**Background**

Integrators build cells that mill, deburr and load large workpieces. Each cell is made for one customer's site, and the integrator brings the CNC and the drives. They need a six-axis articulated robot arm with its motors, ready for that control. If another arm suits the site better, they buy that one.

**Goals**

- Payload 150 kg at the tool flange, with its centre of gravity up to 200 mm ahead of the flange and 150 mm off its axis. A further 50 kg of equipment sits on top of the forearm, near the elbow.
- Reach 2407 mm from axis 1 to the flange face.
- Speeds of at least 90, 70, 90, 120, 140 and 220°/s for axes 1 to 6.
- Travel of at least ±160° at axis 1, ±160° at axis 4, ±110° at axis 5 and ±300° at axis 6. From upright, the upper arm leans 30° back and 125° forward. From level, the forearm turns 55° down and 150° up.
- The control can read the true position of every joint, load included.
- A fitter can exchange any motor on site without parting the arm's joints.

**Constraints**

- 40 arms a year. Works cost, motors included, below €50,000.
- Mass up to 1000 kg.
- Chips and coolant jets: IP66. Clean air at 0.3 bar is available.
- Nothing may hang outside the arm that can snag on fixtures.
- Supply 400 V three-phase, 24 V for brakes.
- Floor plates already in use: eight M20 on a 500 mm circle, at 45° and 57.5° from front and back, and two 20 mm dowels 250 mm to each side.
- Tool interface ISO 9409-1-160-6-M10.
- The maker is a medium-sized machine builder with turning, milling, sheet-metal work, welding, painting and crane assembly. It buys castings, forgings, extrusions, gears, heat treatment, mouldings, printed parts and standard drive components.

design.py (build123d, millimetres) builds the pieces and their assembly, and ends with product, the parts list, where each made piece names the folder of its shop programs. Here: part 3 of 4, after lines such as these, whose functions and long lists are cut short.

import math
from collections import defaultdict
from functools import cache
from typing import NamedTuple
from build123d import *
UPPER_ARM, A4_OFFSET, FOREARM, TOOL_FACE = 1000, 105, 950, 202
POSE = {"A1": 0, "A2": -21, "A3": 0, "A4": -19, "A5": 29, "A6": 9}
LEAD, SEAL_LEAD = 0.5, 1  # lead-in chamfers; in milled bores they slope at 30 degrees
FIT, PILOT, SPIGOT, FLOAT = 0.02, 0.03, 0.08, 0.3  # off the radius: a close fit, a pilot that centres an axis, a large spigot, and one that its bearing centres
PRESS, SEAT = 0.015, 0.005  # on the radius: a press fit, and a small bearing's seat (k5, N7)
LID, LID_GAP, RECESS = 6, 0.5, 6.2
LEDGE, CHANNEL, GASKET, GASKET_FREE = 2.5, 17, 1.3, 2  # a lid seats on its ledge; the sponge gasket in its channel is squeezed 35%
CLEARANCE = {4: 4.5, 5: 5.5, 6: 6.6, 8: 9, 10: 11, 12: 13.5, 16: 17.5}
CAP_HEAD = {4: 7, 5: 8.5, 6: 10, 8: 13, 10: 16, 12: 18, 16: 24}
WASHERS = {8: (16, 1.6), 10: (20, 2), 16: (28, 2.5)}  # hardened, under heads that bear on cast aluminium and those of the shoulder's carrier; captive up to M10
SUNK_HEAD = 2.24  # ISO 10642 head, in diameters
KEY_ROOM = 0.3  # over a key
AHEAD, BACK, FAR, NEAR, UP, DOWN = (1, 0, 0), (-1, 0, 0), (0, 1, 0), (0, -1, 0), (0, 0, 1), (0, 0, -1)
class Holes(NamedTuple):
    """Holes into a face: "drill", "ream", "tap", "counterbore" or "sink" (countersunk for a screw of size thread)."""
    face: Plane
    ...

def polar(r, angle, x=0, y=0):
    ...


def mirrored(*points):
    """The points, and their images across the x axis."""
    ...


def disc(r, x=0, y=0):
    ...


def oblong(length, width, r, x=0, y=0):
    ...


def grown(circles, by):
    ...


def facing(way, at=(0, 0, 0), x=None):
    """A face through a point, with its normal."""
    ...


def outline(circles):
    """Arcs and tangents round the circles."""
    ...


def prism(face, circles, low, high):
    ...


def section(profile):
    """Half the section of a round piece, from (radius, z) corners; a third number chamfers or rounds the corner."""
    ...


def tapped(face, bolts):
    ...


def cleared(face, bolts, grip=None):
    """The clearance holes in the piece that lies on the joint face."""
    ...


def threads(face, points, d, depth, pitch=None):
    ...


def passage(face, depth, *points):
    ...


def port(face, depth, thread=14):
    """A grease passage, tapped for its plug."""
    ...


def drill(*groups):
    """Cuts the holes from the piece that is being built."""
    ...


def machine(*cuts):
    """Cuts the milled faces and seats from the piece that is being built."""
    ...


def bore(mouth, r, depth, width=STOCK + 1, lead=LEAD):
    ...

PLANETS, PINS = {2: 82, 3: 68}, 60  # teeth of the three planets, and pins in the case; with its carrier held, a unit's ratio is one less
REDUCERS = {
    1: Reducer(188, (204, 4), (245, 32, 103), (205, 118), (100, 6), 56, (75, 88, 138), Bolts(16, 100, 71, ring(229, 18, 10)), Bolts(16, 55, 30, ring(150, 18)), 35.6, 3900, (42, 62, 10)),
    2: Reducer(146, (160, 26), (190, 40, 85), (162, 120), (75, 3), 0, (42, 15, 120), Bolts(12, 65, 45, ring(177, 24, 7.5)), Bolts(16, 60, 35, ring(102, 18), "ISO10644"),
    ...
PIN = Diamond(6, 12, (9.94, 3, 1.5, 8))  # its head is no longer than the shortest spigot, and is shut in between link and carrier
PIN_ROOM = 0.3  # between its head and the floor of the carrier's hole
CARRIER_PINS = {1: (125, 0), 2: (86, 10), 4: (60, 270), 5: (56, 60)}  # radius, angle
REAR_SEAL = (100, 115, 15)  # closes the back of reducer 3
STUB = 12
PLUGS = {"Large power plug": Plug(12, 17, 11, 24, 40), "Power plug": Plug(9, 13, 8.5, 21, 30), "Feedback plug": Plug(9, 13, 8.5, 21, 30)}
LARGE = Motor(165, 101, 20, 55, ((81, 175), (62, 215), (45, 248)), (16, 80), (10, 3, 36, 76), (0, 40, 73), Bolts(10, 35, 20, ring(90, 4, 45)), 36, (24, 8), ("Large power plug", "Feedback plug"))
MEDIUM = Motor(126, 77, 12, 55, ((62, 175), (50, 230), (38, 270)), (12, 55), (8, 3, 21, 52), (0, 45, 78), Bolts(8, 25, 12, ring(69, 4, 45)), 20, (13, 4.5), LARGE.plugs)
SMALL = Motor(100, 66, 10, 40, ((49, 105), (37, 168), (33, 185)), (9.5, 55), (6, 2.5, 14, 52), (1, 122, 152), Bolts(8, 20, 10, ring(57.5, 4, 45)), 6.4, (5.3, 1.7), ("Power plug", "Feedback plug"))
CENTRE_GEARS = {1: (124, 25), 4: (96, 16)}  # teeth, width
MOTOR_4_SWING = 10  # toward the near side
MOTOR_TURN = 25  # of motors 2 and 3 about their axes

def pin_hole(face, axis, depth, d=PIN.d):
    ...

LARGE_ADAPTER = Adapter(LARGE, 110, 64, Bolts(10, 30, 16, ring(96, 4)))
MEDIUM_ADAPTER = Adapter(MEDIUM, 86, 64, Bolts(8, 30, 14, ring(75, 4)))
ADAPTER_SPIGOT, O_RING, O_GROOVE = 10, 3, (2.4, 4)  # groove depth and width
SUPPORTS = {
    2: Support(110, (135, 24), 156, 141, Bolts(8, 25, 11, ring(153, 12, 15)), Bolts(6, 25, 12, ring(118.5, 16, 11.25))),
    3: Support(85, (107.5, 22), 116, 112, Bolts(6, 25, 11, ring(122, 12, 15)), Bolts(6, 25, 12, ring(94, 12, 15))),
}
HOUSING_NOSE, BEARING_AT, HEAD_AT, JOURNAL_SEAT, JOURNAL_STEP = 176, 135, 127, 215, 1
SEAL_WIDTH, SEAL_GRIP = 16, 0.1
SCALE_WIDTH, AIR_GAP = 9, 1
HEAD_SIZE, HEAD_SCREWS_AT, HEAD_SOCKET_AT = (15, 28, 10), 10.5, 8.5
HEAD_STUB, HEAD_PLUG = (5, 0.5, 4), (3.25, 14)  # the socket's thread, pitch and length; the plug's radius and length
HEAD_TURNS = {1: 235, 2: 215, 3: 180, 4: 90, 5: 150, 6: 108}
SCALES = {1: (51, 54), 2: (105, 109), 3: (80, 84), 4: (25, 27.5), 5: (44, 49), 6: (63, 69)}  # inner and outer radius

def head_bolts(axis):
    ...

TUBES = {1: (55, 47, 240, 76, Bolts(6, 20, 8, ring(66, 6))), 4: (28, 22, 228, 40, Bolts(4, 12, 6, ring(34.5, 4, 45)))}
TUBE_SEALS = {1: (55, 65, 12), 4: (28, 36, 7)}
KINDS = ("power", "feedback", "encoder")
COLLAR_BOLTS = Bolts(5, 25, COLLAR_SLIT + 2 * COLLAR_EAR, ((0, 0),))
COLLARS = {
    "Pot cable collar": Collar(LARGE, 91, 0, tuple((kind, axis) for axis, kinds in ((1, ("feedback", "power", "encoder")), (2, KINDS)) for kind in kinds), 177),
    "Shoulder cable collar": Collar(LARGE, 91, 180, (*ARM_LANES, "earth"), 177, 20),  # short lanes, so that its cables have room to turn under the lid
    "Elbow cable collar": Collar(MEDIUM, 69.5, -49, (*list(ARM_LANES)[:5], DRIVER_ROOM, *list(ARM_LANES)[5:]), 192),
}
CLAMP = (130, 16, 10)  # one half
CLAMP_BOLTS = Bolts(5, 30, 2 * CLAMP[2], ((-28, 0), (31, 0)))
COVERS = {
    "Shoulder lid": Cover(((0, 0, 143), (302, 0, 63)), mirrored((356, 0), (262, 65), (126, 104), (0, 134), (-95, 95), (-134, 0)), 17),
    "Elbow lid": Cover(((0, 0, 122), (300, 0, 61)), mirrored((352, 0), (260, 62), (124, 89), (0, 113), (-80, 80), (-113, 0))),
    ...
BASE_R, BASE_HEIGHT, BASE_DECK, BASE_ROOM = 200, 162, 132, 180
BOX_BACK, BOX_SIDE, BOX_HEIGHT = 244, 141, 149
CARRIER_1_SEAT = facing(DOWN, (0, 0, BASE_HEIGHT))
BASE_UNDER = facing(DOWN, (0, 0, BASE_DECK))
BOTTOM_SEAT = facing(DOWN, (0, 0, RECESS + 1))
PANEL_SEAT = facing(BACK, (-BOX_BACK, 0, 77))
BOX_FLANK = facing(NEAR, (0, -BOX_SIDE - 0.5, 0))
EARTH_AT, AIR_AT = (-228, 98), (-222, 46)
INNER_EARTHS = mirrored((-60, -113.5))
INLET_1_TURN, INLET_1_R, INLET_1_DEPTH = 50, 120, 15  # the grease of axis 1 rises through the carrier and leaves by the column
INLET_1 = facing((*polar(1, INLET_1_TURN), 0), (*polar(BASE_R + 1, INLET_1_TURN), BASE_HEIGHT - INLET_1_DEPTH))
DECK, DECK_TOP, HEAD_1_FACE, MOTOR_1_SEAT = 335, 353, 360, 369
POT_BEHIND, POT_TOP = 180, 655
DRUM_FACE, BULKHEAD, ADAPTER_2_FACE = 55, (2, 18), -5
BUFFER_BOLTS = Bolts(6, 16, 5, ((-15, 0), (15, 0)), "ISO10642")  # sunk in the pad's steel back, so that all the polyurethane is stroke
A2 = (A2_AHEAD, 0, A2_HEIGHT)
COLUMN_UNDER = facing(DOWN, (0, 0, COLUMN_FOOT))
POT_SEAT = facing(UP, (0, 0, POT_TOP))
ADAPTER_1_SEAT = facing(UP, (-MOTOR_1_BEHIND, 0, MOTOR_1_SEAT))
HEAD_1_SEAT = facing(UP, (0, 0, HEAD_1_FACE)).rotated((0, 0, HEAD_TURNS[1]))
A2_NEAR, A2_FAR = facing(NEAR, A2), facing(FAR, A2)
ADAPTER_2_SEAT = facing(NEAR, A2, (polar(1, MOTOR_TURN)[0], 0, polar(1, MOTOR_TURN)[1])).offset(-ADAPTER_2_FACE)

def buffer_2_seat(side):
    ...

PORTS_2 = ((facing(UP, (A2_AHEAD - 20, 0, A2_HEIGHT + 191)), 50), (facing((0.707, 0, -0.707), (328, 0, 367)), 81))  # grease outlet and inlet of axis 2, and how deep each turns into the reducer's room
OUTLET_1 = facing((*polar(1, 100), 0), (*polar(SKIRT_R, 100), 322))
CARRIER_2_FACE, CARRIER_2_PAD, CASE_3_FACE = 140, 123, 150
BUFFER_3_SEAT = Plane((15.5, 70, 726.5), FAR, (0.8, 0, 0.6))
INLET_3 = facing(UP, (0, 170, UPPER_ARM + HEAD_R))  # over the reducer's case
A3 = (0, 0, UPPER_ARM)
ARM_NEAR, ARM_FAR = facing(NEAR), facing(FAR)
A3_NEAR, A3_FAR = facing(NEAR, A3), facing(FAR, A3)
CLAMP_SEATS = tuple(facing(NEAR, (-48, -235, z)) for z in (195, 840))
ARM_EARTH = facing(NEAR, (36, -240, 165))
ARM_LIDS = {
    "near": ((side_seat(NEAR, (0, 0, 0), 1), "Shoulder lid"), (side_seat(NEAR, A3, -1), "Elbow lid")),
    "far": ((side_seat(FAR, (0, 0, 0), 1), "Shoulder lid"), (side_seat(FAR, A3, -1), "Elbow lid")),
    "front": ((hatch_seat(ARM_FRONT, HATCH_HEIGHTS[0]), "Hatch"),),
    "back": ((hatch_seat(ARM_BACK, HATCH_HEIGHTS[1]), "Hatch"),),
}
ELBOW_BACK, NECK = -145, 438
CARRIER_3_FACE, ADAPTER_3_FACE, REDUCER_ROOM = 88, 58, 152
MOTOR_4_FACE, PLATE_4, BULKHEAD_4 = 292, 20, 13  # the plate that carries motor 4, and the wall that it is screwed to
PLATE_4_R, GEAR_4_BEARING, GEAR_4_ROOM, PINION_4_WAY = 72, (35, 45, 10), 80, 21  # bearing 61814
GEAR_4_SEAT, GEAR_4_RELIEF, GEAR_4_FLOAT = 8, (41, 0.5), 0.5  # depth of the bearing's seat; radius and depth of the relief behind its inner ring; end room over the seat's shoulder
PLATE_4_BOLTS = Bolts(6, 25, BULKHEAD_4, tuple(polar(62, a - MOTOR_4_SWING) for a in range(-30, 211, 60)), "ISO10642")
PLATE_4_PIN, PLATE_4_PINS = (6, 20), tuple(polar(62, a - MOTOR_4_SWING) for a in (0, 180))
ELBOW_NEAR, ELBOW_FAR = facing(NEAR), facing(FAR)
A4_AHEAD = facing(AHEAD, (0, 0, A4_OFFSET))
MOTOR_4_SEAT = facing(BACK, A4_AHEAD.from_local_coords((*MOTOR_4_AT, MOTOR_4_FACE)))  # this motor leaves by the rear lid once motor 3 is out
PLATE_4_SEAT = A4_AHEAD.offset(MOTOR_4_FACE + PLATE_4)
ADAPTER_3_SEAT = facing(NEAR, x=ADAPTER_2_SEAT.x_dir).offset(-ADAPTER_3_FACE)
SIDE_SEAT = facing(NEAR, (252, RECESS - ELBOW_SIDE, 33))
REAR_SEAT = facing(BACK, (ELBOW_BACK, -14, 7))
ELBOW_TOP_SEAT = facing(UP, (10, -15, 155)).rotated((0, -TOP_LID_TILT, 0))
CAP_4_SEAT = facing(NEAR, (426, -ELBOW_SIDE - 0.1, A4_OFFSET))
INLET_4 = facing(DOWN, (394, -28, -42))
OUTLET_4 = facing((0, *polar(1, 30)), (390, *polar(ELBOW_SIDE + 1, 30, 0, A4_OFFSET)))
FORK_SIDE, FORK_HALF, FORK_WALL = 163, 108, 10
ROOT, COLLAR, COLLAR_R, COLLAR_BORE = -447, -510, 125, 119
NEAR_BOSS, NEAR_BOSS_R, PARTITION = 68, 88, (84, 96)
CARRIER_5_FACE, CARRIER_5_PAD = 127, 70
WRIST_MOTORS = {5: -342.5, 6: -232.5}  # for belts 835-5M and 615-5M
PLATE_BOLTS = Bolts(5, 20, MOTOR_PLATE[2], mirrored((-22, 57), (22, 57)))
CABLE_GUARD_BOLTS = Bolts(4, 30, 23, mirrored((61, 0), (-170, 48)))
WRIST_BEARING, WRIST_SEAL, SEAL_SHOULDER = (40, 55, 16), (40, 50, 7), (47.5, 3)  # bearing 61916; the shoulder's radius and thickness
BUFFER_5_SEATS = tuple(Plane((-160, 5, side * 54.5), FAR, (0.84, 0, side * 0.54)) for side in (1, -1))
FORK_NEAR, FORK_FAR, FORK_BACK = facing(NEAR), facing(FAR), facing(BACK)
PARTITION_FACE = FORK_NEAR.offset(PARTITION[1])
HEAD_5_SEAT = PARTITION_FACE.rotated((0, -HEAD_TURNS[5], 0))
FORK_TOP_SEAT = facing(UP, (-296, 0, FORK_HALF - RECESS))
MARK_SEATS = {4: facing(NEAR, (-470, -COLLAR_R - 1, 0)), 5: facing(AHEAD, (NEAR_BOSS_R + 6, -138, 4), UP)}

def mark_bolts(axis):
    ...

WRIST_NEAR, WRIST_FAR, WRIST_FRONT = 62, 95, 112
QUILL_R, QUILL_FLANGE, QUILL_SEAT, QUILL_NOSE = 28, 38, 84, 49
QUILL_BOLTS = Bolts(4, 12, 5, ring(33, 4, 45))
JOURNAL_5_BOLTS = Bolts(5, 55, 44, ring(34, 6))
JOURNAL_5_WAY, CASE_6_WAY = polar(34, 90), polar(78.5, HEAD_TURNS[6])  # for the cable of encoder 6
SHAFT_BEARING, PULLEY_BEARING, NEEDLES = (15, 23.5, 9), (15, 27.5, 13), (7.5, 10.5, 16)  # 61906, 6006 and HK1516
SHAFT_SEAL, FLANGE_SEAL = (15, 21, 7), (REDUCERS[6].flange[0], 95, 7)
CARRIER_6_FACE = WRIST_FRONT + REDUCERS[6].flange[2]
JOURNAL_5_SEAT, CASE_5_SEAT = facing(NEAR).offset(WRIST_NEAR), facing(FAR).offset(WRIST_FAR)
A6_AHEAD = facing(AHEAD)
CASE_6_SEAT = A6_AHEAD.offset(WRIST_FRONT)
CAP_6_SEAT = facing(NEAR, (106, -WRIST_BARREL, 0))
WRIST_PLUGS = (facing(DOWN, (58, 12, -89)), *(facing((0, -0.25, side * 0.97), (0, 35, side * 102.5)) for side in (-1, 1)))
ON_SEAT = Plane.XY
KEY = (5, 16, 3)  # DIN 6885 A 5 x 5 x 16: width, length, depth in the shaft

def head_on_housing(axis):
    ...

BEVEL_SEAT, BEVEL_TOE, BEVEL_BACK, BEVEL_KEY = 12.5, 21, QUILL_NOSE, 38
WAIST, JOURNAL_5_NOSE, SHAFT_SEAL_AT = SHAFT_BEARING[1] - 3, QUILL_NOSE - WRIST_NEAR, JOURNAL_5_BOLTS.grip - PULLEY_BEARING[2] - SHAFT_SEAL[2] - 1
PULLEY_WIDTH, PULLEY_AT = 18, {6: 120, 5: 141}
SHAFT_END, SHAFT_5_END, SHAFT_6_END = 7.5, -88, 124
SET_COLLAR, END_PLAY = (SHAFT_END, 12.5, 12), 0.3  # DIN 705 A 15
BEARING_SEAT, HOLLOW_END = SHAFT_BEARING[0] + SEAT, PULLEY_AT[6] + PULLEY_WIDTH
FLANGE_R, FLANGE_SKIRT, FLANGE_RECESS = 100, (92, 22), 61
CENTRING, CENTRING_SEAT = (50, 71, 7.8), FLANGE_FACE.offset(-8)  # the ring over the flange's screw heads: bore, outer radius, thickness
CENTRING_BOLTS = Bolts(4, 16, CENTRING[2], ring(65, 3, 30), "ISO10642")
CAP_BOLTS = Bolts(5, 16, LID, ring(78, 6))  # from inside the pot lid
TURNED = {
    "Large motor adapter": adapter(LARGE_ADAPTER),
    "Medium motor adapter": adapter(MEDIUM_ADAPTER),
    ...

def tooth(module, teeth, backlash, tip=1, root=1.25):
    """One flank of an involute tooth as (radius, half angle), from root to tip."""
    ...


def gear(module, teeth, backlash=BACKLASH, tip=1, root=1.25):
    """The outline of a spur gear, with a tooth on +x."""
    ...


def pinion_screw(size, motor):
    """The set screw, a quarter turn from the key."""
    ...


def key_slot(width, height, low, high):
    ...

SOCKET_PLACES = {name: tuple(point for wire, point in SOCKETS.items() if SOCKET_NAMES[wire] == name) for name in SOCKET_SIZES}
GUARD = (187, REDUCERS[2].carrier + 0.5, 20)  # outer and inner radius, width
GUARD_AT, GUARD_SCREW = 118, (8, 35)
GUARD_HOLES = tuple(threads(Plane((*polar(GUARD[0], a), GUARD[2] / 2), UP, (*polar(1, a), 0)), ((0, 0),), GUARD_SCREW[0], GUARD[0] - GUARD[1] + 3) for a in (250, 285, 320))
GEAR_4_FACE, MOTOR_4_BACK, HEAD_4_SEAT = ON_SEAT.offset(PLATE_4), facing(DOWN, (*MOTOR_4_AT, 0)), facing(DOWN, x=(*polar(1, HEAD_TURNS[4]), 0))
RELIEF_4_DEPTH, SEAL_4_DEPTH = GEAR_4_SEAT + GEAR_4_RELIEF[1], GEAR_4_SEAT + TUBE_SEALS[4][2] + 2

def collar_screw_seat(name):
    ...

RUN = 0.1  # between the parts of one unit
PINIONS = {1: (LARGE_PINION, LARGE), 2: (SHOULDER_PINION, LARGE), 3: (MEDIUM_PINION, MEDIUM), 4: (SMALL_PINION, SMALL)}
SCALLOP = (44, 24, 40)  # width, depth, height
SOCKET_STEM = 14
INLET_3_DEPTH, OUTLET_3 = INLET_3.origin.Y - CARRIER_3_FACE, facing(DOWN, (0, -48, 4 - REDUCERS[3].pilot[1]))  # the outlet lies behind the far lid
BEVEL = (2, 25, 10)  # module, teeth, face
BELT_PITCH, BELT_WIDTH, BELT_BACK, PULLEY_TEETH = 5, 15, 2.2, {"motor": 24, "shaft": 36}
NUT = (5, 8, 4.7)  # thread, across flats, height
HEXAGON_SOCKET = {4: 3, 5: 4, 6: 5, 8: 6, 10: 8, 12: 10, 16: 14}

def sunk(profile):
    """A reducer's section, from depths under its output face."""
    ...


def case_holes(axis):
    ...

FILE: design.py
def carrier_holes(axis):
    size = REDUCERS[axis]
    if axis == 3:
        return cleared(facing(DOWN), size.carrier_bolts), *port(OUTLET_3, size.pilot[1])
    more = {1: (passage(ON_SEAT, size.pilot[1], polar(INLET_1_R, -INLET_1_TURN)),), 4: (tapped(ON_SEAT.offset(size.spigot[1]), TUBES[4][4]),)}
    return tapped(ON_SEAT, size.carrier_bolts), *((pin_hole(ON_SEAT, axis, PIN.head[1] + PIN_ROOM, round(PIN.head[0])),) if axis in CARRIER_PINS else ()), *more.get(axis, ())


def input_collar(axis, gap=0):
    r, start, _ = REDUCERS[axis].input
    return prism(ON_SEAT, disc(r + 4 + gap), -start - 14 - gap, -start - 8 + gap)


def make_reducer_case(axis):
    size = REDUCERS[axis]
    (nose, start), (flange, front, back), (pilot, end), inner = size.nose, size.flange, size.pilot, size.carrier + RUN
    with BuildPart() as case:
        revolve(sunk([(inner, start), (nose, start, 1), (nose, front), (flange, front, 1), (flange, back, LEAD), (pilot - PILOT, back), (pilot - PILOT, end, 1), (inner, end),
                      (inner, back), (inner - 3, back), (inner - 3, front), (inner, front)]), Axis.Z)
        if axis == 3:
            machine(bore(facing(DOWN, (0, 0, -end)), REAR_SEAL[1], REAR_SEAL[2] + 4, lead=SEAL_LEAD))
        if axis == 5:  # its case turns, and carries a bearing of the input
            add(make_sleeve(size.input[0] + RUN, inner + 1, 3).moved(Pos(0, 0, -end)))
        drill(*case_holes(axis))
        if axis == 1:  # scalloped between its screws
            add([prism(ON_SEAT.offset(-front).rotated((0, 0, 20 * k)), oblong(2 * SCALLOP[1], SCALLOP[0], 6, flange), -SCALLOP[2], 1) for k in range(18)], mode=Mode.SUBTRACT)
    return case.part


def make_reducer_carrier(axis):
    size = REDUCERS[axis]
    r, (_, front, back), end, (spigot, length), (seat, start, _) = size.carrier, size.flange, size.pilot[1] - 4, size.spigot, size.input
    middle = seat + RUN if axis == 3 else size.hollow
    face = [(middle, -length), (spigot - PILOT, -length, LEAD), (spigot - PILOT, 0)]
    rear = [(r, end - REAR_SEAL[2] - 1), (REAR_SEAL[0], end - REAR_SEAL[2] - 1), (REAR_SEAL[0], end, LEAD)] if axis == 3 else [(r, end, 1)]
    inside = [(0, end), (0, size.input[2] + RUN), (middle, size.input[2] + RUN)] if axis == 3 else [(seat + RUN, end), (seat + RUN, start - RUN), (middle, start - RUN)]
    with BuildPart() as carrier:
        revolve(sunk([*face, (r, 0, LEAD), (r, front - RUN), (r - 3, front - RUN), (r - 3, back + RUN), (r, back + RUN), *rear, *inside]), Axis.Z)
        add(input_collar(axis, RUN), mode=Mode.SUBTRACT)
        drill(*carrier_holes(axis))
    return carrier.part


def make_reducer_input(axis):
    size = REDUCERS[axis]
    r, start, end = size.input
    with BuildPart() as sleeve:
        add([prism(ON_SEAT, disc(r), -end, -start), input_collar(axis)])
        if axis in CENTRE_GEARS:
            extrude(ON_SEAT.offset(-end) * gear(PINIONS[axis][0].module, CENTRE_GEARS[axis][0]), CENTRE_GEARS[axis][1], DOWN)
            if axis == 4:  # its hub runs in the bearing of the motor plate
                tip = FOREARM + ROOT - PLATE_4_SEAT.origin.X + GEAR_4_SEAT - GEAR_4_FLOAT
                seat = tip - GEAR_4_BEARING[2]
                revolve(sunk([(0, end), (GEAR_4_BEARING[0] + 3, end), (GEAR_4_BEARING[0] + 3, seat), (GEAR_4_BEARING[0], seat), (GEAR_4_BEARING[0], tip, 1), (0, tip)]), Axis.Z)
            add(prism(ON_SEAT, disc(size.hollow), -2 * end, 0), mode=Mode.SUBTRACT)
        elif axis in PLANETS:
            pinion, way = PINIONS[axis][0], 1 if axis == 2 else -1
            flange = CARRIER_2_FACE - ADAPTER_2_FACE + LARGE_ADAPTER.bolts.grip if axis == 2 else ADAPTER_3_FACE - MEDIUM_ADAPTER.bolts.grip - CARRIER_3_FACE
            motor = ON_SEAT.offset(-flange)
            extrude(motor * gear(pinion.module, pinion.teeth, 0, 1.1, 0.85), pinion.face[1] + 1, (0, 0, way), mode=Mode.SUBTRACT)
            add(prism(motor, disc(pinion.hub + 1), 0, way * (pinion.face[0] - 1)), mode=Mode.SUBTRACT)
        else:
            add([prism(ON_SEAT, disc(SHAFT_END), -end, -start - 4), key_slot(KEY[0], SHAFT_END + KEY[0] - KEY[2] + KEY_ROOM, -end, -start - 4)], mode=Mode.SUBTRACT)
    return sleeve.part


def socket_seats(motor):
    return [facing(FAR, (0, motor.stages[motor.sockets[0]][0], z)) for z in motor.sockets[1:]]


def rotor_profile(motor, gap):
    r, length = motor.shaft
    return [(0, -length), (r + gap - FIT / 2, -length), (r + gap - FIT / 2, 20 - gap), (motor.stages[0][0] * 0.6 + gap, 20 - gap), (motor.stages[0][0] * 0.6 + gap, motor.stages[0][1] - 10 + gap),
            (r + gap, motor.stages[0][1] - 10 + gap), (r + gap, motor.stages[2][1] - 10 + gap), (0, motor.stages[2][1] - 10 + gap)]


def make_motor(motor):
    (stator, a), (brake, b), (cap, c) = motor.stages
    with BuildPart() as housing:
        with BuildSketch():
            Rectangle(motor.square, motor.square)
            Circle(motor.corner, mode=Mode.INTERSECT)
        extrude(amount=motor.flange)
        revolve(section([(0, -3.5), (motor.pilot - FIT, -3.5, LEAD), (motor.pilot - FIT, 1), (stator, 1), (stator, a, 3), (brake, a), (brake, b, 2), (cap, b), (cap, c, 3), (0, c)]), Axis.Z)
        add([prism(seat, disc(PLUGS[plug].stub), -4, STUB) for seat, plug in zip(socket_seats(motor), motor.plugs)])
        revolve(section(rotor_profile(motor, RUN)), Axis.Z, mode=Mode.SUBTRACT)
        drill(cleared(ON_SEAT, motor.bolts))
    return housing.part


def make_rotor(motor):
    width, height, start, end = motor.key
    with BuildPart() as rotor:
        revolve(section(rotor_profile(motor, 0)), Axis.Z)
        add(key_slot(width - FIT, motor.shaft[0] + height, -end, -start))
    return rotor.part


def make_bearing_ring(size, outer):
    inner_r, outer_r, width = size
    third = (outer_r - inner_r) / 3
    with BuildPart() as race:
        low, high = (inner_r + third + RUN, outer_r) if outer else (inner_r, inner_r + third)
        revolve(section([(low, 0), (high, 0), (high, width), (low, width)]), Axis.Z)
    return race.part


def make_sleeve(inner_r, outer_r, width):
    with BuildPart() as sleeve:
        revolve(section([(inner_r, 0), (outer_r, 0), (outer_r, width), (inner_r, width)]), Axis.Z)
    return sleeve.part


def make_encoder_ring(axis):
    return make_sleeve(SCALES[axis][0] + FIT, SCALES[axis][1], SCALE_WIDTH)


def make_lip_seal(shaft, outer, width):
    with BuildPart() as seal:
        revolve(section([(shaft + 1, 0), (outer + SEAL_GRIP, 0), (outer + SEAL_GRIP, width, LEAD), (outer - 2, width), (outer - 2, 2), (shaft + 3, 2), (shaft + 3, width - 2), (shaft + 1, width - 2), (shaft - 0.3, width - 4), (shaft + 1, width - 6)]), Axis.Z)
    return seal.part


def make_o_ring():
    with BuildPart() as seal:
        Torus(LARGE_ADAPTER.spigot - O_GROOVE[0] + O_RING / 2, O_RING / 2)
    return seal.part


def head_socket(radial):
    length, _, height = HEAD_SIZE
    return (facing(AHEAD, (length, 0, height / 2 + 1)) if radial else facing(UP, (HEAD_SOCKET_AT, 0, height))).offset(HEAD_STUB[2])


def make_read_head(radial=False):
    length, width, height = HEAD_SIZE
    with BuildPart() as head:
        Box(length, width, height, align=(Align.MIN, Align.CENTER, Align.MIN))
        add(prism(head_socket(radial), disc(HEAD_STUB[0] / 2), -HEAD_STUB[2], 0))
        drill(Holes(ON_SEAT.offset(height), mirrored((HEAD_SCREWS_AT, 10)), CLEARANCE[4], height))
    return head.part


def make_encoder_plug():
    (r, length), nut = HEAD_PLUG, HEAD_STUB[2] - 0.5
    with BuildPart() as plug:
        revolve(section([(0, 0), (HEAD_STUB[0] / 2, 0), (HEAD_STUB[0] / 2, -nut), (r, -nut), (r, length - nut, LEAD), (0, length - nut)]), Axis.Z)
    return plug.part


COLLAR_SCREW = threads(facing(FAR, (0, SET_COLLAR[1], SET_COLLAR[2] / 2)), ((0, 0),), 6, SET_COLLAR[1] - SET_COLLAR[0] + 1)


def make_set_collar():
    with BuildPart() as collar:
        add(make_sleeve(*SET_COLLAR))
        drill(COLLAR_SCREW)
    return collar.part


def make_pin(d, length):
    with BuildPart() as pin:
        revolve(section([(0, 0), (d / 2, 0, d / 10), (d / 2, length, d / 10), (0, length)]), Axis.Z)
    return pin.part


def make_diamond_pin(size):
    """The shank stands on z = 0 and the head hangs under it, relieved along x."""
    r, (head, length, land, width) = size.d / 2 + PRESS, size.head
    with BuildPart() as pin:
        revolve(section([(0, -length), (head / 2, -length, LEAD), (head / 2, 0), (r, 0), (r, size.shank, LEAD), (0, size.shank)]), Axis.Z)
        with BuildSketch():
            Rectangle(2 * head, 2 * head)
            Polygon(*mirrored((width / 2, 0), (land / 2, head / 2), (0, 0.6 * head), (-land / 2, head / 2), (-width / 2, 0)), align=None, mode=Mode.SUBTRACT)
        extrude(amount=-length, mode=Mode.SUBTRACT)
        if size.collar:
            with BuildSketch():
                Circle(size.collar[0] / 2)
            extrude(amount=size.collar[1])
    return pin.part


def make_nut():
    with BuildPart() as nut:
        with BuildSketch():
            RegularPolygon(NUT[1] / 2, 6, major_radius=False)
            Circle(NUT[0] / 2, mode=Mode.SUBTRACT)
        extrude(amount=NUT[2])
    return nut.part


def pulley_r(teeth):
    return teeth * BELT_PITCH / (2 * math.pi) - 0.57


def pulley_screw(teeth, shaft):
    """On the motors' pulleys the set screw is in the hub, on the shafts' pulleys in a tooth gap."""
    r, z, d = (17, -6, 4) if teeth == PULLEY_TEETH["motor"] else (pulley_r(teeth), PULLEY_WIDTH / 2, 5)
    return threads(facing(AHEAD, (r, 0, z)), ((0, 0),), d, r - shaft)


def make_pulley(teeth, shaft, key):
    r = pulley_r(teeth)
    with BuildPart() as pulley:
        with BuildSketch():
            Circle(r)
            with PolarLocations(r - 0.5, teeth):
                Circle(1.6, mode=Mode.SUBTRACT)
        extrude(amount=PULLEY_WIDTH)
        if teeth == PULLEY_TEETH["motor"]:
            add([prism(ON_SEAT, disc(17), -12, 0), prism(ON_SEAT, disc(r + 3), 0, 1), prism(ON_SEAT, disc(r + 3), PULLEY_WIDTH - 1, PULLEY_WIDTH)])
        add([prism(ON_SEAT, disc(shaft), -12, PULLEY_WIDTH), key_slot(key[0], shaft + key[1] + KEY_ROOM, -12, PULLEY_WIDTH)], mode=Mode.SUBTRACT)
        drill(pulley_screw(teeth, shaft))
    return pulley.part


def make_belt(axis):  # without its teeth
    wheels = ((0, 0, pulley_r(PULLEY_TEETH["shaft"])), (WRIST_MOTORS[axis], 0, pulley_r(PULLEY_TEETH["motor"])))
    with BuildPart() as belt:
        extrude(Face(outline(grown(wheels, BELT_BACK)), [outline(wheels)]), BELT_WIDTH, UP)
    return belt.part


BEVEL_SCREW = threads(facing(AHEAD, (20, 0, BEVEL_KEY + 2)), ((0, 0),), 5, 20 - BEVEL_SEAT)

def make_bevel_gear():
    """A mitre gear with its apex at the origin and a tooth on +x."""
    module, teeth, face = BEVEL
    pitch, lean = module * teeth / 2, math.sqrt(0.5)
    cone = pitch / lean
    toe = 1 - face / cone
    flank = [polar(r, a) for r, a in tooth(module, teeth / lean, 0.25, 1, 1.7)]
    heel = [Vector(pitch + (x - cone) * lean, y, pitch - (x - cone) * lean) for x, y in flank + [(x, -y) for x, y in reversed(flank)]]
    one = Solid.make_loft([Wire.make_polygon([p * size for p in heel]) for size in (1, toe)], ruled=True)
    root = (pitch - 1.25 * module * lean, pitch + 1.25 * module * lean)
    with BuildPart() as wheel:
        revolve(section([(BEVEL_SEAT, BEVEL_TOE), (root[0] * toe - 2, BEVEL_TOE), (root[0] * toe - 0.01, root[1] * toe), root, (20, 31),
                         (20, BEVEL_BACK - 1), (17.5, BEVEL_BACK - 1), (17.5, BEVEL_BACK), (BEVEL_SEAT, BEVEL_BACK)]), Axis.Z)  # its thrust goes into the inner ring
        add([Rot(0, 0, 360 * k / teeth) * one for k in range(teeth)])
        add(key_slot(KEY[0], BEVEL_SEAT + KEY[0] - KEY[2] + KEY_ROOM, 15, BEVEL_BACK), mode=Mode.SUBTRACT)
        drill(BEVEL_SCREW)
    return wheel.part


def make_key():
    with BuildPart() as key:
        extrude(Face(outline(oblong(KEY[1], KEY[0], KEY[0] / 2))), KEY[0], UP)
    return key.part


def make_screw(standard, d, length):
    with BuildPart() as screw:
        if standard == "ISO4762":
            revolve(section([(0, -length), (d / 2, -length, 0.1 * d), (d / 2, 0), (CAP_HEAD[d] / 2, 0), (CAP_HEAD[d] / 2, d, 0.1 * d), (0, d)]), Axis.Z)
            top, across = d, HEXAGON_SOCKET[d]
        elif standard == "ISO10644":
            washer, thick = WASHERS[d]
            revolve(section([(0, thick - length), (d / 2, thick - length, 0.1 * d), (d / 2, 0), (washer / 2, 0), (washer / 2, thick), (CAP_HEAD[d] / 2, thick), (CAP_HEAD[d] / 2, thick + d, 0.1 * d), (0, thick + d)]), Axis.Z)
            top, across = thick + d, HEXAGON_SOCKET[d]
        elif standard == "ISO10642":
            revolve(section([(0, -length), (d / 2, -length, 0.1 * d), (d / 2, (1 - SUNK_HEAD) * d / 2), (SUNK_HEAD * d / 2, 0), (0, 0)]), Axis.Z)
            top, across = 0, 0.6 * d
        else:
            revolve(section([(0, -length), (d / 2, -length, 0.1 * d), (d / 2, 0), (0, 0)]), Axis.Z)
            top, across = 0, d / 2
        with BuildSketch(Plane.XY.offset(top)):
            RegularPolygon(across / 2, 6, major_radius=False)
        extrude(amount=-min(0.45 * d, length / 2), mode=Mode.SUBTRACT)
    return screw.part


def make_stud(d, length, r, height):
    """A cap, buffer or fitting on a threaded stem."""
    with BuildPart() as stud:
        revolve(section([(0, -length), (d / 2, -length, LEAD), (d / 2, 0), (r, 0), (r, height, r / 5), (0, height)]), Axis.Z)
    return stud.part


def make_air_fitting():
    with BuildPart() as fitting:
        revolve(section([(2.5, -8), (5, -8, LEAD), (5, 1), (9, 1), (9, 8), (7, 8), (7, 24, 1), (2.5, 24)]), Axis.Z)
    return fitting.part


def make_buffer(length, width, height):
    with BuildPart() as pad:
        with BuildSketch() as plan:
            Rectangle(length, width)
            chamfer(plan.vertices(), 10)
        extrude(amount=height)
        drill(cleared(ON_SEAT, BUFFER_BOLTS), Holes(ON_SEAT.offset(height), BUFFER_BOLTS.points, 14, height - BUFFER_BOLTS.grip))
    return pad.part


def make_motor_plug(size):
    top = size.axis + size.gland + 1.5
    with BuildPart() as plug:
        revolve(section([(size.stub, 2), (size.r, 2), (size.r, top, 3), (0, top), (0, STUB), (size.stub, STUB)]), Axis.Z)
        add(prism(facing(AHEAD, (0, 0, size.axis)), disc(size.gland), 0, size.mouth))
    return plug.part


def make_socket(thread, plug, height):
    r, nose = thread / 2, plug / 2
    with BuildPart() as socket:
        revolve(section([(0, -SOCKET_STEM), (r, -SOCKET_STEM, LEAD), (r, 0), (r + 3, 0), (r + 3, 3), (nose, 3), (nose, height, LEAD), (nose - 2, height), (nose - 2, 8), (0, 8)]), Axis.Z)
        add(Solid.make_box(2, 2, height - 10, Plane((nose - 3, -1, 8))))  # keys the plug
    return socket.part


# ---------------------------------------------------------------- where everything goes, and in which order
LINKS = {"base": Location()}
LINKS["column"] = Rot(0, 0, POSE["A1"])
LINKS["upper arm"] = LINKS["column"] * Pos(A2) * Rot(0, POSE["A2"], 0)
LINKS["elbow"] = LINKS["upper arm"] * Pos(A3) * Rot(0, POSE["A3"], 0)
LINKS["fork"] = LINKS["elbow"] * Pos(FOREARM, 0, A4_OFFSET) * Rot(POSE["A4"], 0, 0)
LINKS["wrist"] = LINKS["fork"] * Rot(0, POSE["A5"], 0)
LINKS["flange"] = LINKS["wrist"] * Rot(POSE["A6"], 0, 0)
FLIP = Rot(180, 0, 0)
GROMMET_PLACES = {1: Pos(0, 0, BASE_DECK), 4: LINKS["fork"] * facing(AHEAD, (ROOT, 0, 0)).location}

PLACES, BODIES, JOINS, SCREWS, ENDS = defaultdict(list), defaultdict(list), [], {}, {}


def at(link, face=Plane.XY):
    return LINKS[link] * face.location


def way(place, direction=UP):
    return (place * Pos(direction)).position - place.position


def copy(name, body, place):
    PLACES[name].append(place)
    BODIES[body].append(f"{name}-{len(PLACES[name])}")
    return BODIES[body][-1]


def put(copies, place, travel, direction=UP):
    """A step: the copies come along the z axis of place."""
    return {"put": [copies] if isinstance(copies, str) else copies, "from": list(way(place, direction)), "travel": travel}


def fit(name, body, place, travel, direction=UP, press=None, glue=None):
    new = copy(name, body, place)
    JOINS.extend([new, other, how] for other, how in ((press, "press"), (glue, "glue")) if other)
    return put(new, place, travel, direction)


def last(name):
    return f"{name}-{len(PLACES[name])}"


def group(name, steps, place, travel, direction=UP):
    return [{"group": name, "steps": steps}, put("@" + name, place, travel, direction)]


def swing_in(copies, link, *moves):
    return {"put": copies, "path": [list(way(LINKS[link], move)) for move in moves]}


def threaded_in(step, link, *moves):
    """The step's straight move, and then its way out through the link."""
    return {"put": step["put"], "path": [[step["travel"] * v for v in step["from"]], *swing_in([], link, *moves)["path"]]}


def screw_name(standard, d, length, kind=None):
    name = f"{kind or dict(ISO4762='Cap screw', ISO10642='Countersunk screw', ISO10644='Washer screw', ISO4026='Set screw')[standard]} M{d}x{length}"
    SCREWS[name] = standard, d, length
    return name


def screws(body, place, bolts, kind=None):
    name = screw_name(bolts.standard, bolts.d, bolts.length, kind)
    return put([copy(name, body, place * Pos(x, y, bolts.grip)) for x, y in bolts.points], place, bolts.length + 2)


def set_screw(body, place, hole, depth, length):
    """It bears on a key or shaft at that depth under the hole's mouth."""
    return fit(screw_name("ISO4026", hole.d, length), body, place * hole.face.offset(length - depth).location, depth + 2)


def bearing(name, inner_body, outer_body, place, travel, shaft=None, seat=None, direction=UP):
    inner, outer = copy(name + " inner ring", inner_body, place), copy(name + " outer ring", outer_body, place)
    JOINS.extend([ring, other, "press"] for ring, other in ((inner, shaft), (outer, seat)) if other)
    return put([inner, outer], place, travel, direction)


def gasket(name, link, place):
    return fit(name + " gasket", link, place * Pos(0, 0, (GASKET - GASKET_FREE) / 2), 30)


def lid(name, link, face):
    place = at(link, face)
    return [gasket(name, link, place), fit(name, link, place, 30), screws(link, place, COVERS[name].bolts)]


def reducer(axis, case_link, seat, carrier_link, carrier_seat, input_body, input_place=None):
    place = at(case_link, seat.offset(REDUCERS[axis].flange[2]))
    return [copy(f"Reducer {axis} case", case_link, place), copy(f"Reducer {axis} carrier", carrier_link, at(carrier_link, carrier_seat)), copy(f"Reducer {axis} input", input_body, input_place or place)]


def motor_unit(axis, name, link, place, shaft_place):
    return put([copy(name + " motor", link, place), copy(name + " motor rotor", f"rotor {axis}", shaft_place)], place, 100)


def cable_collar(name, link, motor, place):
    place *= Pos(0, 0, COLLARS[name].at)
    seat = place * collar_screw_seat(name).location
    steps = [fit(name, link, place, 110), screws(link, seat, COLLAR_BOLTS), fit("Nut", link, seat * FLIP, 10)]
    JOINS.append([last(name), motor, "clamp"])
    return steps


def geared_motor(axis, name, link, place, travel, shaft_place=None, pinion=None, collar=None):
    """The pinion and the cable collar go on the motor at the bench."""
    (size, motor), shaft_place = PINIONS[axis], shaft_place or place
    hub = shaft_place * FLIP * Pos(0, 0, size.start)
    steps = [motor_unit(axis, name, link, place, shaft_place), fit((pinion or name) + " pinion", f"rotor {axis}", hub, 70),
             set_screw(f"rotor {axis}", hub, pinion_screw(size, motor), size.hub - motor.shaft[0], size.set_screw[1])]
    steps += cable_collar(collar + " cable collar", link, last(name + " motor"), place) if collar else []
    return [*group(f"motor {axis}", steps, place, travel), screws(link, place, motor.bolts) | {"travel": travel}]


def pinned_casting(name, link, seats):
    """Its pins are pressed in on the bench, where an anvil backs the casting; the relief of each looks toward its axis."""
    steps = [fit(name, link, at(link), 60)]
    steps += [fit("Diamond pin", link, at(link, face) * Rot(0, 0, angle) * Pos(r, 0, 0), 20, DOWN, last(name)) for axis, face in seats.items() for r, angle in [CARRIER_PINS[axis]]]
    return {"group": link, "steps": steps}


def motor_adapter(axis, name, size, link, face, travel):
    place = at(link, face)
    steps = [fit(name + " motor adapter", link, place, 30), fit("O-ring", link, place * Pos(0, 0, -ADAPTER_SPIGOT / 2), 20, DOWN)]
    return [*group(f"adapter {axis}", steps, place, travel), screws(link, place, size.bolts)]


def plugs(axis, motor, link, place, turn, *moves):
    """The power plug comes in past the empty socket of the feedback plug."""
    steps, past = [], tuple(way(LINKS[link].inverse() * place) * (motor.sockets[2] - motor.sockets[1]))
    for kind, name, seat in zip(KINDS, motor.plugs, socket_seats(motor)):
        plug = place * seat.location * Rot(0, 0, turn)
        ENDS[kind, axis] = link, plug * facing(AHEAD, (PLUGS[name].mouth, 0, PLUGS[name].axis)).location
        steps.append(threaded_in(fit(name, link, plug, STUB - 1), link, *[past] * (kind == "power"), *moves))
    return steps


def read_head(axis, link, place, travel):
    """Head 5 has its socket at its end. Head 6 lies on its face, with its plug in the hole through the case."""
    name, head = "Flat read head" if axis == 5 else "Read head", place * Pos(SCALES[axis][1] + AIR_GAP, 0, 0)
    head *= Pos(0, 0, HEAD_SIZE[2]) * FLIP if axis == 6 else Location()
    socket = head * head_socket(axis == 5).location
    ENDS["encoder", axis] = link, socket * Pos(0, 0, HEAD_PLUG[1] - HEAD_STUB[2] + 0.5)
    return [*group(f"read head {axis}", [fit(name, link, head, 20), fit("Encoder plug", link, socket, 10)], place, travel), screws(link, place, head_bolts(axis))]


def cable_sleeve(axis, name, link, place, grommet):
    steps = [fit(name, link, place, 30), fit(f"Encoder ring {axis}", link, place * Pos(0, 0, 2 - TUBES[axis][2]), 30, DOWN, glue=last(name)),
             fit(name.replace("tube", "grommet"), link, grommet, 30, press=last(name), direction=UP if axis == 4 else DOWN)]
    return [*group(name.lower(), steps, place, TUBES[axis][2] + 140), screws(link, place, TUBES[axis][4])]


def support_housing(axis, name, link, turning, face):
    size = SUPPORTS[axis]
    place = at(link, face.offset(size.seat))
    steps = [fit(name + " bearing housing", link, place, 30)]
    housing = last(name + " bearing housing")
    steps += [bearing(name + " bearing", turning, link, at(link, face.offset(BEARING_AT)), 50, f"{name} journal-1", housing),
              fit(name + " seal", link, at(link, face.offset(HOUSING_NOSE)) * FLIP, 30, DOWN, housing),
              *read_head(axis, link, place * head_on_housing(axis).location, 50)]
    return [*group(name.lower() + " bearing", steps, place, 130), screws(link, place, size.housing_bolts)]


def support_journal(axis, name, face):
    place = at("upper arm", face.offset(JOURNAL_SEAT))
    steps = [fit(name + " journal", "upper arm", place, 30), fit(f"Encoder ring {axis}", "upper arm", at("upper arm", face.offset(HEAD_AT + 1 - SCALE_WIDTH)), 30, DOWN, glue=f"{name} journal-1")]
    return [*group(name.lower() + " journal", steps, place, 170), screws("upper arm", place, SUPPORTS[axis].journal_bolts)]


def screw_plugs(link, *faces):
    return [fit("Screw plug", link, at(link, face.offset(-1.5)), 15) for face in faces]


def buffer(name, link, face):
    return [fit(name, link, at(link, face), 20), screws(link, at(link, face), BUFFER_BOLTS)]


def cable_clamp(face):
    place = at("upper arm", face)
    return [fit("Cable clamp", "upper arm", place, 60), fit("Cable clamp", "upper arm", place * Pos(0, 0, CLAMP_BOLTS.grip) * FLIP, 60, DOWN), screws("upper arm", place, CLAMP_BOLTS)]


def key(body, place, cut):
    return fit("Key", body, place * cut.floor.location, 8)


def keyed_bevel(body, place, shaft):
    return [key(body, place, TURNED[shaft].cuts[0]), fit("Bevel gear", body, place, 40, DOWN), set_screw(body, place, BEVEL_SCREW, BEVEL_SCREW.depth - KEY[0] + KEY[2], 5)]


def keyed_pulley(axis, name, body, place, shaft, r):
    pulley, hole = place * Pos(0, 0, PULLEY_AT[axis]), pulley_screw(PULLEY_TEETH["shaft"], r)
    return [key(body, place, TURNED[shaft].cuts[1]), fit(name, body, pulley, 40), set_screw(body, pulley, hole, hole.depth - KEY[0] + KEY[2], 8)]


def shaft_bearing(name, body, place, height, shaft, sleeve, direction=UP):
    return bearing(name, body, "wrist", place * Pos(0, 0, height), 40, shaft, sleeve, direction)


def shaft_with_bearing(name, bearing_name, place, height, sleeve, travel):
    """The rear bearing is pressed onto the shaft first; both then go into the sleeve, with the anvil under the front bearing's inner ring."""
    body = name.lower()
    return group(body, [fit(name, body, place, 30), shaft_bearing(bearing_name, body, place, height, last(name), sleeve)], place, travel)


def belt_drive(axis, turn):
    seat = at("fork", facing(NEAR, (WRIST_MOTORS[axis], -PARTITION[1], 0)))
    place, pulley, hole = seat * FLIP, seat * Pos(0, 0, PULLEY_AT[axis] - PARTITION[1]), pulley_screw(PULLEY_TEETH["motor"], SMALL.shaft[0])
    housing = place * Rot(0, 0, turn)
    steps = [motor_unit(axis, "Small", "fork", housing, place), fit("Motor plate", "fork", seat, 70), screws("fork", place, SMALL.bolts),
             fit("Motor pulley", f"rotor {axis}", pulley, 60), set_screw(f"rotor {axis}", pulley, hole, hole.depth - SMALL.key[1], 5)]
    belt = copy(f"Belt {axis}", "fork", at("fork", FORK_NEAR.offset(PULLEY_AT[axis] + (PULLEY_WIDTH - BELT_WIDTH) / 2)))
    fitted = {"put": [belt], "in_place": "wound"}  # slipped over the pulleys, then tensioned in the plate's slots
    return [*group(f"motor {axis}", steps, seat, 270), screws("fork", seat, PLATE_BOLTS), fitted,
            *plugs(axis, SMALL, "fork", housing, 180 - turn, (25, 0, 0), (0, 66, 0), (0, 0, -45 if turn else 45), (0, 150, 0))]


def turntable():
    """Built with the column hanging in the crane."""
    seat, half_tooth = at("column", COLUMN_UNDER), Rot(0, 0, 180 / CENTRE_GEARS[1][0])
    return [
        fit("Column", "column", at("column"), 100),
        fit("Base tube seal", "column", at("column", facing(DOWN, (0, 0, DECK + TUBE_SEALS[1][2]))), 110, press="Column-1"),
        put(reducer(1, "column", COLUMN_UNDER, "base", CARRIER_1_SEAT, "gear 1", at("base", CARRIER_1_SEAT) * half_tooth), seat, 90),
        screws("column", seat, REDUCERS[1].case_bolts),
        pinned_casting("Base", "base", {1: CARRIER_1_SEAT}), put("@base", at("base"), 60, DOWN), *screw_plugs("base", INLET_1),
        screws("base", at("base", CARRIER_1_SEAT), REDUCERS[1].carrier_bolts),
        *cable_sleeve(1, "Base cable tube", "base", at("base", BASE_UNDER), GROMMET_PLACES[1]),
        *(fit("Earth stud", "base", at("base", BASE_UNDER) * Pos(point), 20) for point in INNER_EARTHS),
        *lid("Bottom lid", "base", BOTTOM_SEAT),
    ]


def shoulder():
    case, guard = A2_FAR.offset(DRUM_FACE), at("upper arm", ARM_FAR.offset(GUARD_AT))
    motor_1, motor_2 = (at("column", seat.offset(LARGE_ADAPTER.bolts.grip)) for seat in (ADAPTER_1_SEAT, ADAPTER_2_SEAT))
    return [
        *read_head(1, "column", at("column", HEAD_1_SEAT), 320),
        *motor_adapter(1, "Large", LARGE_ADAPTER, "column", ADAPTER_1_SEAT, 320),
        *geared_motor(1, "Large", "column", motor_1, 380, collar="Pot"), *plugs(1, LARGE, "column", motor_1, 0, (0, 0, 72), (85, -25, 0), (0, -15, 0), (0, 0, 220)),
        put(reducer(2, "column", case, "upper arm", ARM_FAR.offset(CARRIER_2_FACE), "rotor 2"), at("column", case), 250),
        screws("column", at("column", case), REDUCERS[2].case_bolts),
        fit("Guard ring", "upper arm", guard, 160), *(set_screw("upper arm", guard, hole, GUARD[0] - REDUCERS[2].carrier, GUARD_SCREW[1]) for hole in GUARD_HOLES),
        *motor_adapter(2, "Large", LARGE_ADAPTER, "column", ADAPTER_2_SEAT, 300),
        *support_housing(2, "Shoulder", "column", "upper arm", A2_NEAR),
        *(step for side in (1, -1) for step in buffer("Shoulder buffer", "column", buffer_2_seat(side))), *screw_plugs("column", *(face for face, _ in PORTS_2), OUTLET_1),
        pinned_casting("Upper arm", "upper arm", {2: ARM_FAR.offset(CARRIER_2_FACE)}), swing_in(["@upper arm"], "upper arm", (0, 4, 0), (0, 0, 480)),
        screws("upper arm", at("upper arm", ARM_FAR.offset(CARRIER_2_FACE)), REDUCERS[2].carrier_bolts),
        *support_journal(2, "Shoulder", ARM_NEAR),
        *geared_motor(2, "Large", "column", motor_2 * Rot(0, 0, 180), 430, motor_2 * Rot(0, 0, -MOTOR_TURN), "Shoulder", "Shoulder"),
        *plugs(2, LARGE, "column", motor_2 * Rot(0, 0, 180), 0, (-40, 0, -20), (-275, 0, 0), (0, 0, 260), (-360, 0, 0)),
        *(step for seat in CLAMP_SEATS for step in cable_clamp(seat)), fit("Earth stud", "upper arm", at("upper arm", ARM_EARTH), 20),
    ]


def forearm_motor_plate():
    """Built at the bench, and brought in through the bore of the bearing housing."""
    place, name = at("elbow", PLATE_4_SEAT.offset(-PLATE_4)), "Forearm motor plate"
    steps = [fit(name, "elbow", place, 30), fit("Forearm tube seal", "elbow", place * Pos(0, 0, PLATE_4 - SEAL_4_DEPTH), 30, press=last(name)),
             fit("Small dowel pin", "elbow", place * Pos(*PLATE_4_PINS[0], PLATE_4 - PLATE_4_PIN[1] / 2), 15, press=last(name)),
             fit("Small diamond pin", "elbow", place * Pos(*PLATE_4_PINS[1], PLATE_4) * Rot(0, 0, -MOTOR_4_SWING) * FLIP, 15, DOWN, last(name)),
             *read_head(4, "elbow", place * HEAD_4_SEAT.location, 20)]
    return [{"group": "motor plate", "steps": steps}, swing_in(["@motor plate"], "elbow", (-60, 0, 0), (-130, -20, -40), (-105, 0, -31), (0, -200, 0)), screws("elbow", at("elbow", PLATE_4_SEAT), PLATE_4_BOLTS)]


def elbow():
    case, carrier, neck = A3_NEAR.offset(-CASE_3_FACE), ELBOW_NEAR.offset(-CARRIER_3_FACE), A4_AHEAD.offset(NECK)
    motor_3, motor_4 = at("elbow", ADAPTER_3_SEAT.offset(MEDIUM_ADAPTER.bolts.grip)) * Rot(0, 0, 90), at("elbow", MOTOR_4_SEAT)
    root = facing(AHEAD, (ROOT, 0, 0))
    centre_gear = at("elbow", neck.offset(REDUCERS[4].flange[2])) * Rot(0, 0, 270 - MOTOR_4_SWING + 180 / CENTRE_GEARS[4][0])
    housing = [
        fit("Elbow housing", "elbow", at("elbow"), 100),
        *forearm_motor_plate(),
        *geared_motor(4, "Small", "elbow", motor_4 * Rot(0, 0, -90), 530, motor_4 * Rot(0, 0, 90 + MOTOR_4_SWING)), *plugs(4, SMALL, "elbow", motor_4 * Rot(0, 0, -90), 180, (0, 0, 45), (94, 0, 0), (0, 0, -20), (0, -80, 0)),
        *motor_adapter(3, "Medium", MEDIUM_ADAPTER, "elbow", ADAPTER_3_SEAT, 210),
        *support_housing(3, "Elbow", "elbow", "upper arm", ELBOW_NEAR),
        *screw_plugs("elbow", INLET_4, OUTLET_4), fit("Calibration cap", "elbow", at("elbow", CAP_4_SEAT), 15),
    ]
    back = at("elbow", carrier) * Pos(0, 0, 4 - REDUCERS[3].pilot[1])
    unit = [put(reducer(3, "upper arm", case, "elbow", carrier, "rotor 3"), back, 30), fit("Reducer 3 seal", "upper arm", back, 30, DOWN, "Reducer 3 case-1"),
            fit("Screw plug", "elbow", at("elbow", carrier) * OUTLET_3.offset(-1.5).location, 15)]
    forearm_unit = [put(reducer(4, "elbow", neck, "fork", root, "gear 4", centre_gear), at("elbow", neck), 30),  # its bearing is pressed on with a split anvil under the gear
                    bearing("Centre gear bearing", "gear 4", "elbow", at("elbow", PLATE_4_SEAT.offset(GEAR_4_FLOAT - GEAR_4_SEAT)), 20, "Reducer 4 input-1", "Forearm motor plate-1", DOWN)]
    return [
        *buffer("Elbow buffer", "upper arm", BUFFER_3_SEAT), *screw_plugs("upper arm", INLET_3),
        {"group": "reducer 3", "steps": unit}, swing_in(["@reducer 3"], "upper arm", (0, -60, 0), (0, 0, 320)),
        threaded_in(screws("upper arm", at("upper arm", case), REDUCERS[3].case_bolts), "upper arm", (0, -40, 0), (0, 0, 320)),
        {"group": "elbow", "steps": housing}, swing_in(["@elbow"], "elbow", (0, -4, 0), (340, 0, 0)),
        screws("elbow", at("elbow", ELBOW_FAR.offset(CARRIER_3_FACE)), REDUCERS[3].carrier_bolts),
        *support_journal(3, "Elbow", A3_NEAR),
        *geared_motor(3, "Medium", "elbow", motor_3, 450, motor_3 * Rot(0, 0, -90 - MOTOR_TURN), collar="Elbow"), *plugs(3, MEDIUM, "elbow", motor_3, 0, (-120, 0, 0)),
        *group("reducer 4", forearm_unit, at("elbow", neck), 150),  # the bearing slides into its seat, which is warmed by 40 K
        screws("elbow", at("elbow", neck), REDUCERS[4].case_bolts),
        *cable_sleeve(4, "Forearm cable tube", "fork", at("fork", root.offset(REDUCERS[4].spigot[1])), GROMMET_PLACES[4]),
        pinned_casting("Fork", "fork", {4: root, 5: FORK_FAR.offset(CARRIER_5_FACE)}), put("@fork", at("fork"), 90, AHEAD),
        threaded_in(screws("fork", at("fork", root), REDUCERS[4].carrier_bolts), "fork", (100, 0, -3), (0, 260, 0)),
    ]


def wrist():
    roll, quill, case_6, flange = at("wrist", A6_AHEAD), at("wrist", A6_AHEAD.offset(QUILL_SEAT)), at("wrist", CASE_6_SEAT), A6_AHEAD.offset(CARRIER_6_FACE)
    roll *= Rot(0, 0, 180 + 180 / BEVEL[1])  # a gap faces the driving gear's tooth
    hollow, tilt, journal_seat = at("wrist", facing(NEAR)), at("fork", facing(NEAR, x=BACK)), at("wrist", JOURNAL_5_SEAT)
    carrier_5 = FORK_FAR.offset(CARRIER_5_FACE)
    quill_steps = [fit("Quill", "wrist", quill, 30), shaft_bearing("Shaft bearing", "roll shaft", roll, QUILL_NOSE, "Roll shaft-1", "Quill-1", DOWN),
                   *shaft_with_bearing("Roll shaft", "Shaft bearing", roll, QUILL_SEAT + QUILL_BOLTS.grip - SHAFT_BEARING[2], "Quill-1", 90),
                   *keyed_bevel("roll shaft", roll, "Roll shaft"), key("roll shaft", roll, TURNED["Roll shaft"].cuts[1])]
    tool = at("flange", flange)
    centring = tool * CENTRING_SEAT.location
    flange_steps = [fit("Tool flange", "flange", tool, 40), fit("Flange seal", "flange", tool * Pos(0, 0, -FLANGE_SKIRT[1]), 20, DOWN, "Tool flange-1")]
    body = [
        fit("Wrist body", "wrist", at("wrist"), 100),
        fit("Wrist cable grommet", "wrist", case_6 * Pos(CASE_6_WAY) * FLIP, 10, DOWN, "Wrist body-1"),
        *group("quill", quill_steps, quill, 120), screws("wrist", quill, QUILL_BOLTS),
        put(reducer(6, "wrist", CASE_6_SEAT, "flange", flange, "roll shaft", roll * Pos(0, 0, CARRIER_6_FACE)), case_6, 50), screws("wrist", case_6, REDUCERS[6].case_bolts),
        fit("Encoder ring 6", "flange", tool * Pos(0, 0, 0.5 - REDUCERS[6].nose[1]), 30, glue="Reducer 6 carrier-1"),
        *read_head(6, "wrist", case_6 * Pos(0, 0, REDUCERS[6].case_bolts.grip) * Rot(0, 0, HEAD_TURNS[6]), 40),
        *group("tool flange", flange_steps, tool, 40), screws("flange", tool, REDUCERS[6].carrier_bolts, "Bright cap screw"),
        fit("Centring ring", "flange", centring, 30), screws("flange", centring, CENTRING_BOLTS),
        put(reducer(5, "wrist", CASE_5_SEAT, "fork", carrier_5, "tilt shaft", tilt * FLIP * Pos(0, 0, CARRIER_5_FACE)), at("wrist", CASE_5_SEAT), 60),
        screws("wrist", at("wrist", CASE_5_SEAT), REDUCERS[5].case_bolts),
        *screw_plugs("wrist", *WRIST_PLUGS), fit("Calibration cap", "wrist", at("wrist", CAP_6_SEAT), 15),
    ]
    collar = tilt * Pos(0, 0, BEVEL_TOE - END_PLAY - SET_COLLAR[2])
    tilt_steps = [fit("Tilt shaft", "tilt shaft", tilt, 30), fit("Set collar", "tilt shaft", collar, 160),
                  set_screw("tilt shaft", collar, COLLAR_SCREW, SET_COLLAR[1] - SET_COLLAR[0], 6), key("tilt shaft", tilt, TURNED["Tilt shaft"].cuts[0])]
    journal_steps = [
        fit("Wrist journal", "wrist", journal_seat, 30),
        bearing("Wrist bearing", "wrist", "fork", at("fork", PARTITION_FACE.offset(-WRIST_BEARING[2])), 60, "Wrist journal-1", "Fork-1", DOWN),
        fit("Wrist cable grommet", "wrist", journal_seat * Pos(JOURNAL_5_WAY), 20, DOWN, "Wrist journal-1"),
        fit("Encoder ring 5", "wrist", at("wrist", PARTITION_FACE.offset(1)), 30, glue="Wrist journal-1"),
        shaft_bearing("Shaft bearing", "hollow shaft", hollow, QUILL_NOSE, "Hollow shaft-1", "Wrist journal-1", DOWN),
        fit("Hollow shaft seal", "wrist", journal_seat * Pos(0, 0, SHAFT_SEAL_AT + SHAFT_SEAL[2]) * FLIP, 30, DOWN, "Wrist journal-1"),
        *shaft_with_bearing("Hollow shaft", "Pulley bearing", hollow, WRIST_NEAR + JOURNAL_5_BOLTS.grip - PULLEY_BEARING[2], "Wrist journal-1", 110),
        fit("Needle bearing", "hollow shaft", hollow * Pos(0, 0, HOLLOW_END - NEEDLES[2]), 20, press="Hollow shaft-1"),
        *keyed_bevel("hollow shaft", hollow, "Hollow shaft"),
    ]
    return [
        *(fit("Wrist buffer", "fork", at("fork", seat), 15) for seat in BUFFER_5_SEATS),
        {"group": "wrist", "steps": body}, swing_in(["@wrist"], "fork", (0, -4, 0), (260, 0, 0)),
        screws("fork", at("fork", carrier_5), REDUCERS[5].carrier_bolts),
        fit("Wrist seal", "fork", at("fork", FORK_NEAR.offset(NEAR_BOSS + SEAL_SHOULDER[1])), 110, press="Fork-1"),
        *group("tilt shaft", tilt_steps, tilt, 270),
        *group("wrist journal", journal_steps, journal_seat, 160), screws("wrist", journal_seat, JOURNAL_5_BOLTS),
        *read_head(5, "fork", at("fork", HEAD_5_SEAT), 80),
        fit("Cable guard", "fork", at("fork", PARTITION_FACE), 80), screws("fork", at("fork", PARTITION_FACE), CABLE_GUARD_BOLTS),
        *keyed_pulley(6, "Roll pulley", "hollow shaft", hollow, "Hollow shaft", SHAFT_BEARING[0]),
        *keyed_pulley(5, "Tilt pulley", "tilt shaft", tilt, "Tilt shaft", SHAFT_END),
        *belt_drive(6, 0), *belt_drive(5, 180),
    ]


def closing():
    seat, panel, pot, cap = at("base", PANEL_SEAT), at("base", PANEL_SEAT.offset(LID)), at("column", POT_SEAT), at("column", facing(UP, (-POT_BEHIND, 0, POT_TOP + LID)))
    pot_steps = [fit("Pot lid", "column", pot, 30), gasket("Pot cap", "column", cap), fit("Pot cap", "column", cap, 30), screws("column", cap * FLIP, CAP_BOLTS)]
    panel_steps = [fit("Connector panel", "base", seat, 30), put([copy(name, "base", panel * Pos(point)) for name, points in SOCKET_PLACES.items() for point in points], panel, 20)]
    return [
        gasket("Connector panel", "base", seat), *group("connector panel", panel_steps, seat, 30), screws("base", seat, COVERS["Connector panel"].bolts),
        fit("Earth stud", "base", at("base", BOX_FLANK) * Pos(*EARTH_AT, -1), 20), fit("Air fitting", "base", at("base", BOX_FLANK) * Pos(*AIR_AT, -1), 15),
        {"group": "pot lid", "steps": pot_steps},
        *(threaded_in(step, "column", (0, 0, 20), (-400, 0, 0)) for step in (gasket("Pot lid", "column", pot), put("@pot lid", pot, 30), screws("column", pot, COVERS["Pot lid"].bolts))),
        *(step for lids in ARM_LIDS.values() for seat, name in lids for step in lid(name, "upper arm", seat)),
        *lid("Side lid", "elbow", SIDE_SEAT), *lid("Rear lid", "elbow", REAR_SEAT), *lid("Elbow top lid", "elbow", ELBOW_TOP_SEAT),
        *lid("Belt cover", "fork", FORK_NEAR.offset(FORK_SIDE)), *lid("Motor lid", "fork", FORK_FAR.offset(FORK_SIDE)), *lid("Fork top lid", "fork", FORK_TOP_SEAT),
        *(step for axis, seat in MARK_SEATS.items() for step in (fit(f"Zero mark {axis}", "fork", at("fork", seat), 20), screws("fork", at("fork", seat), mark_bolts(axis)))),
    ]

# Screws and plugs are set with thread locker, and the joint faces of reducers, motors, plates, tubes, housings and journals with flange sealant.
# Each reducer is filled at its inlet until grease leaves its outlet; a tenth is drawn off again, and it is run warm with its top plug out, so that air takes up the grease's expansion.
# At mastering, the control maps what run-out each encoder ring has left against the motor's encoder.
# The harness is made at the bench with its plugs on, and is laid into the slit grommets, the collars and the clamps; its crimp inserts clip into the panel's sockets.
BODIES["base"] = []
ORDER = [*group("turntable", turntable(), Location(), 100), *shoulder(), *elbow(), *wrist(), *closing()]


# ---------------------------------------------------------------- the harness
BEND = 3.2  # in diameters
SOCKET_BACK = SOCKET_STEM - BOX_BACK - LID
CHEEK, DIP, UNDER_GUARD = CLAMP_SEATS[0].origin.Y - CLAMP[2], 15, 114.5
SHEATHS = dict(zip(KINDS, ("#e8731a rubber", "#6a5a8c rubber", "black rubber")))


def laid(d, finish, corners):
    """A cable along straights between (link, point) corners, bent round each of them."""
    points = [(LINKS[link] * Pos(point)).position if isinstance(point, tuple) else point for link, point in corners]
    ways = [(b - a).normalized() for a, b in zip(points, points[1:])]
    through = [(corners[0][0], points[0], ways[0])]
    for (link, _), point, before, after in zip(corners[1:], points[1:], ways, ways[1:]):
        reach = BEND * d * math.tan(math.radians(before.get_angle(after) / 2))
        through += [(link, point - before * reach, before), (link, point + after * reach, after)] if reach > 0.3 else [(link, point, after)]
    through.append((corners[-1][0], points[-1], ways[-1]))
    return {"d": d, "finish": finish, "through": [[link, [round(v, 2) for v in point], [round(v, 4) for v in way]] for link, point, way in through]}


def on(link, *points):
    return [(link, point) for point in points]


def round_axis(r, angle, y, axis=(0, 0, 0)):
    x, z = polar(r, angle, axis[0], axis[2])
    return x, y, z


def ending(wire, lead):
    """The last straight, into the plug or read head."""
    link, mouth = ENDS[wire]
    return on(link, (mouth * Pos(0, 0, lead)).position, mouth.position)


def in_lane(collar, wire, along):
    """On the line of a cable's lane, that far from the collar's face toward the motor's flange."""
    size = COLLARS[collar + " cable collar"]
    return (PLACES[collar + " cable collar"][0] * Pos(*polar(size.r, size.lanes[wire]), along)).position


def to_arm(wire, lane, rank):
    """Up the base tube and over motor 2, which is the length that twists with axis 1; through the collar; then a bow in the near cheek, which is the slack for axis 2."""
    size, layer, k = COLLARS["Shoulder cable collar"], rank // 3, rank % 3
    angle, face = size.lanes[wire] - size.middle + MOTOR_TURN, ADAPTER_2_FACE - LARGE_ADAPTER.bolts.grip - size.at
    y = (-92, -76, -64)[k]
    over = [round_axis(118 + 12 * layer, 105, y, A2), *[round_axis(95 + 13 * layer, angle + 35, y, A2)] * (layer > 0)]
    bow = round_axis(62 + 7.2 * rank, angle + 45, CHEEK - (13, 5, -6)[k], A2), round_axis(88 + 4.8 * rank, 166 - 5.2 * rank, CHEEK - (0, 8, -4)[k], A2)
    return on("column", (*lane, 400), (lane[0] - 5, lane[1] - 25, 470 + 20 * k + 10 * layer), *over, *(in_lane("Shoulder", wire, face - end) for end in (y, CHEEK - DIP)), *bow)
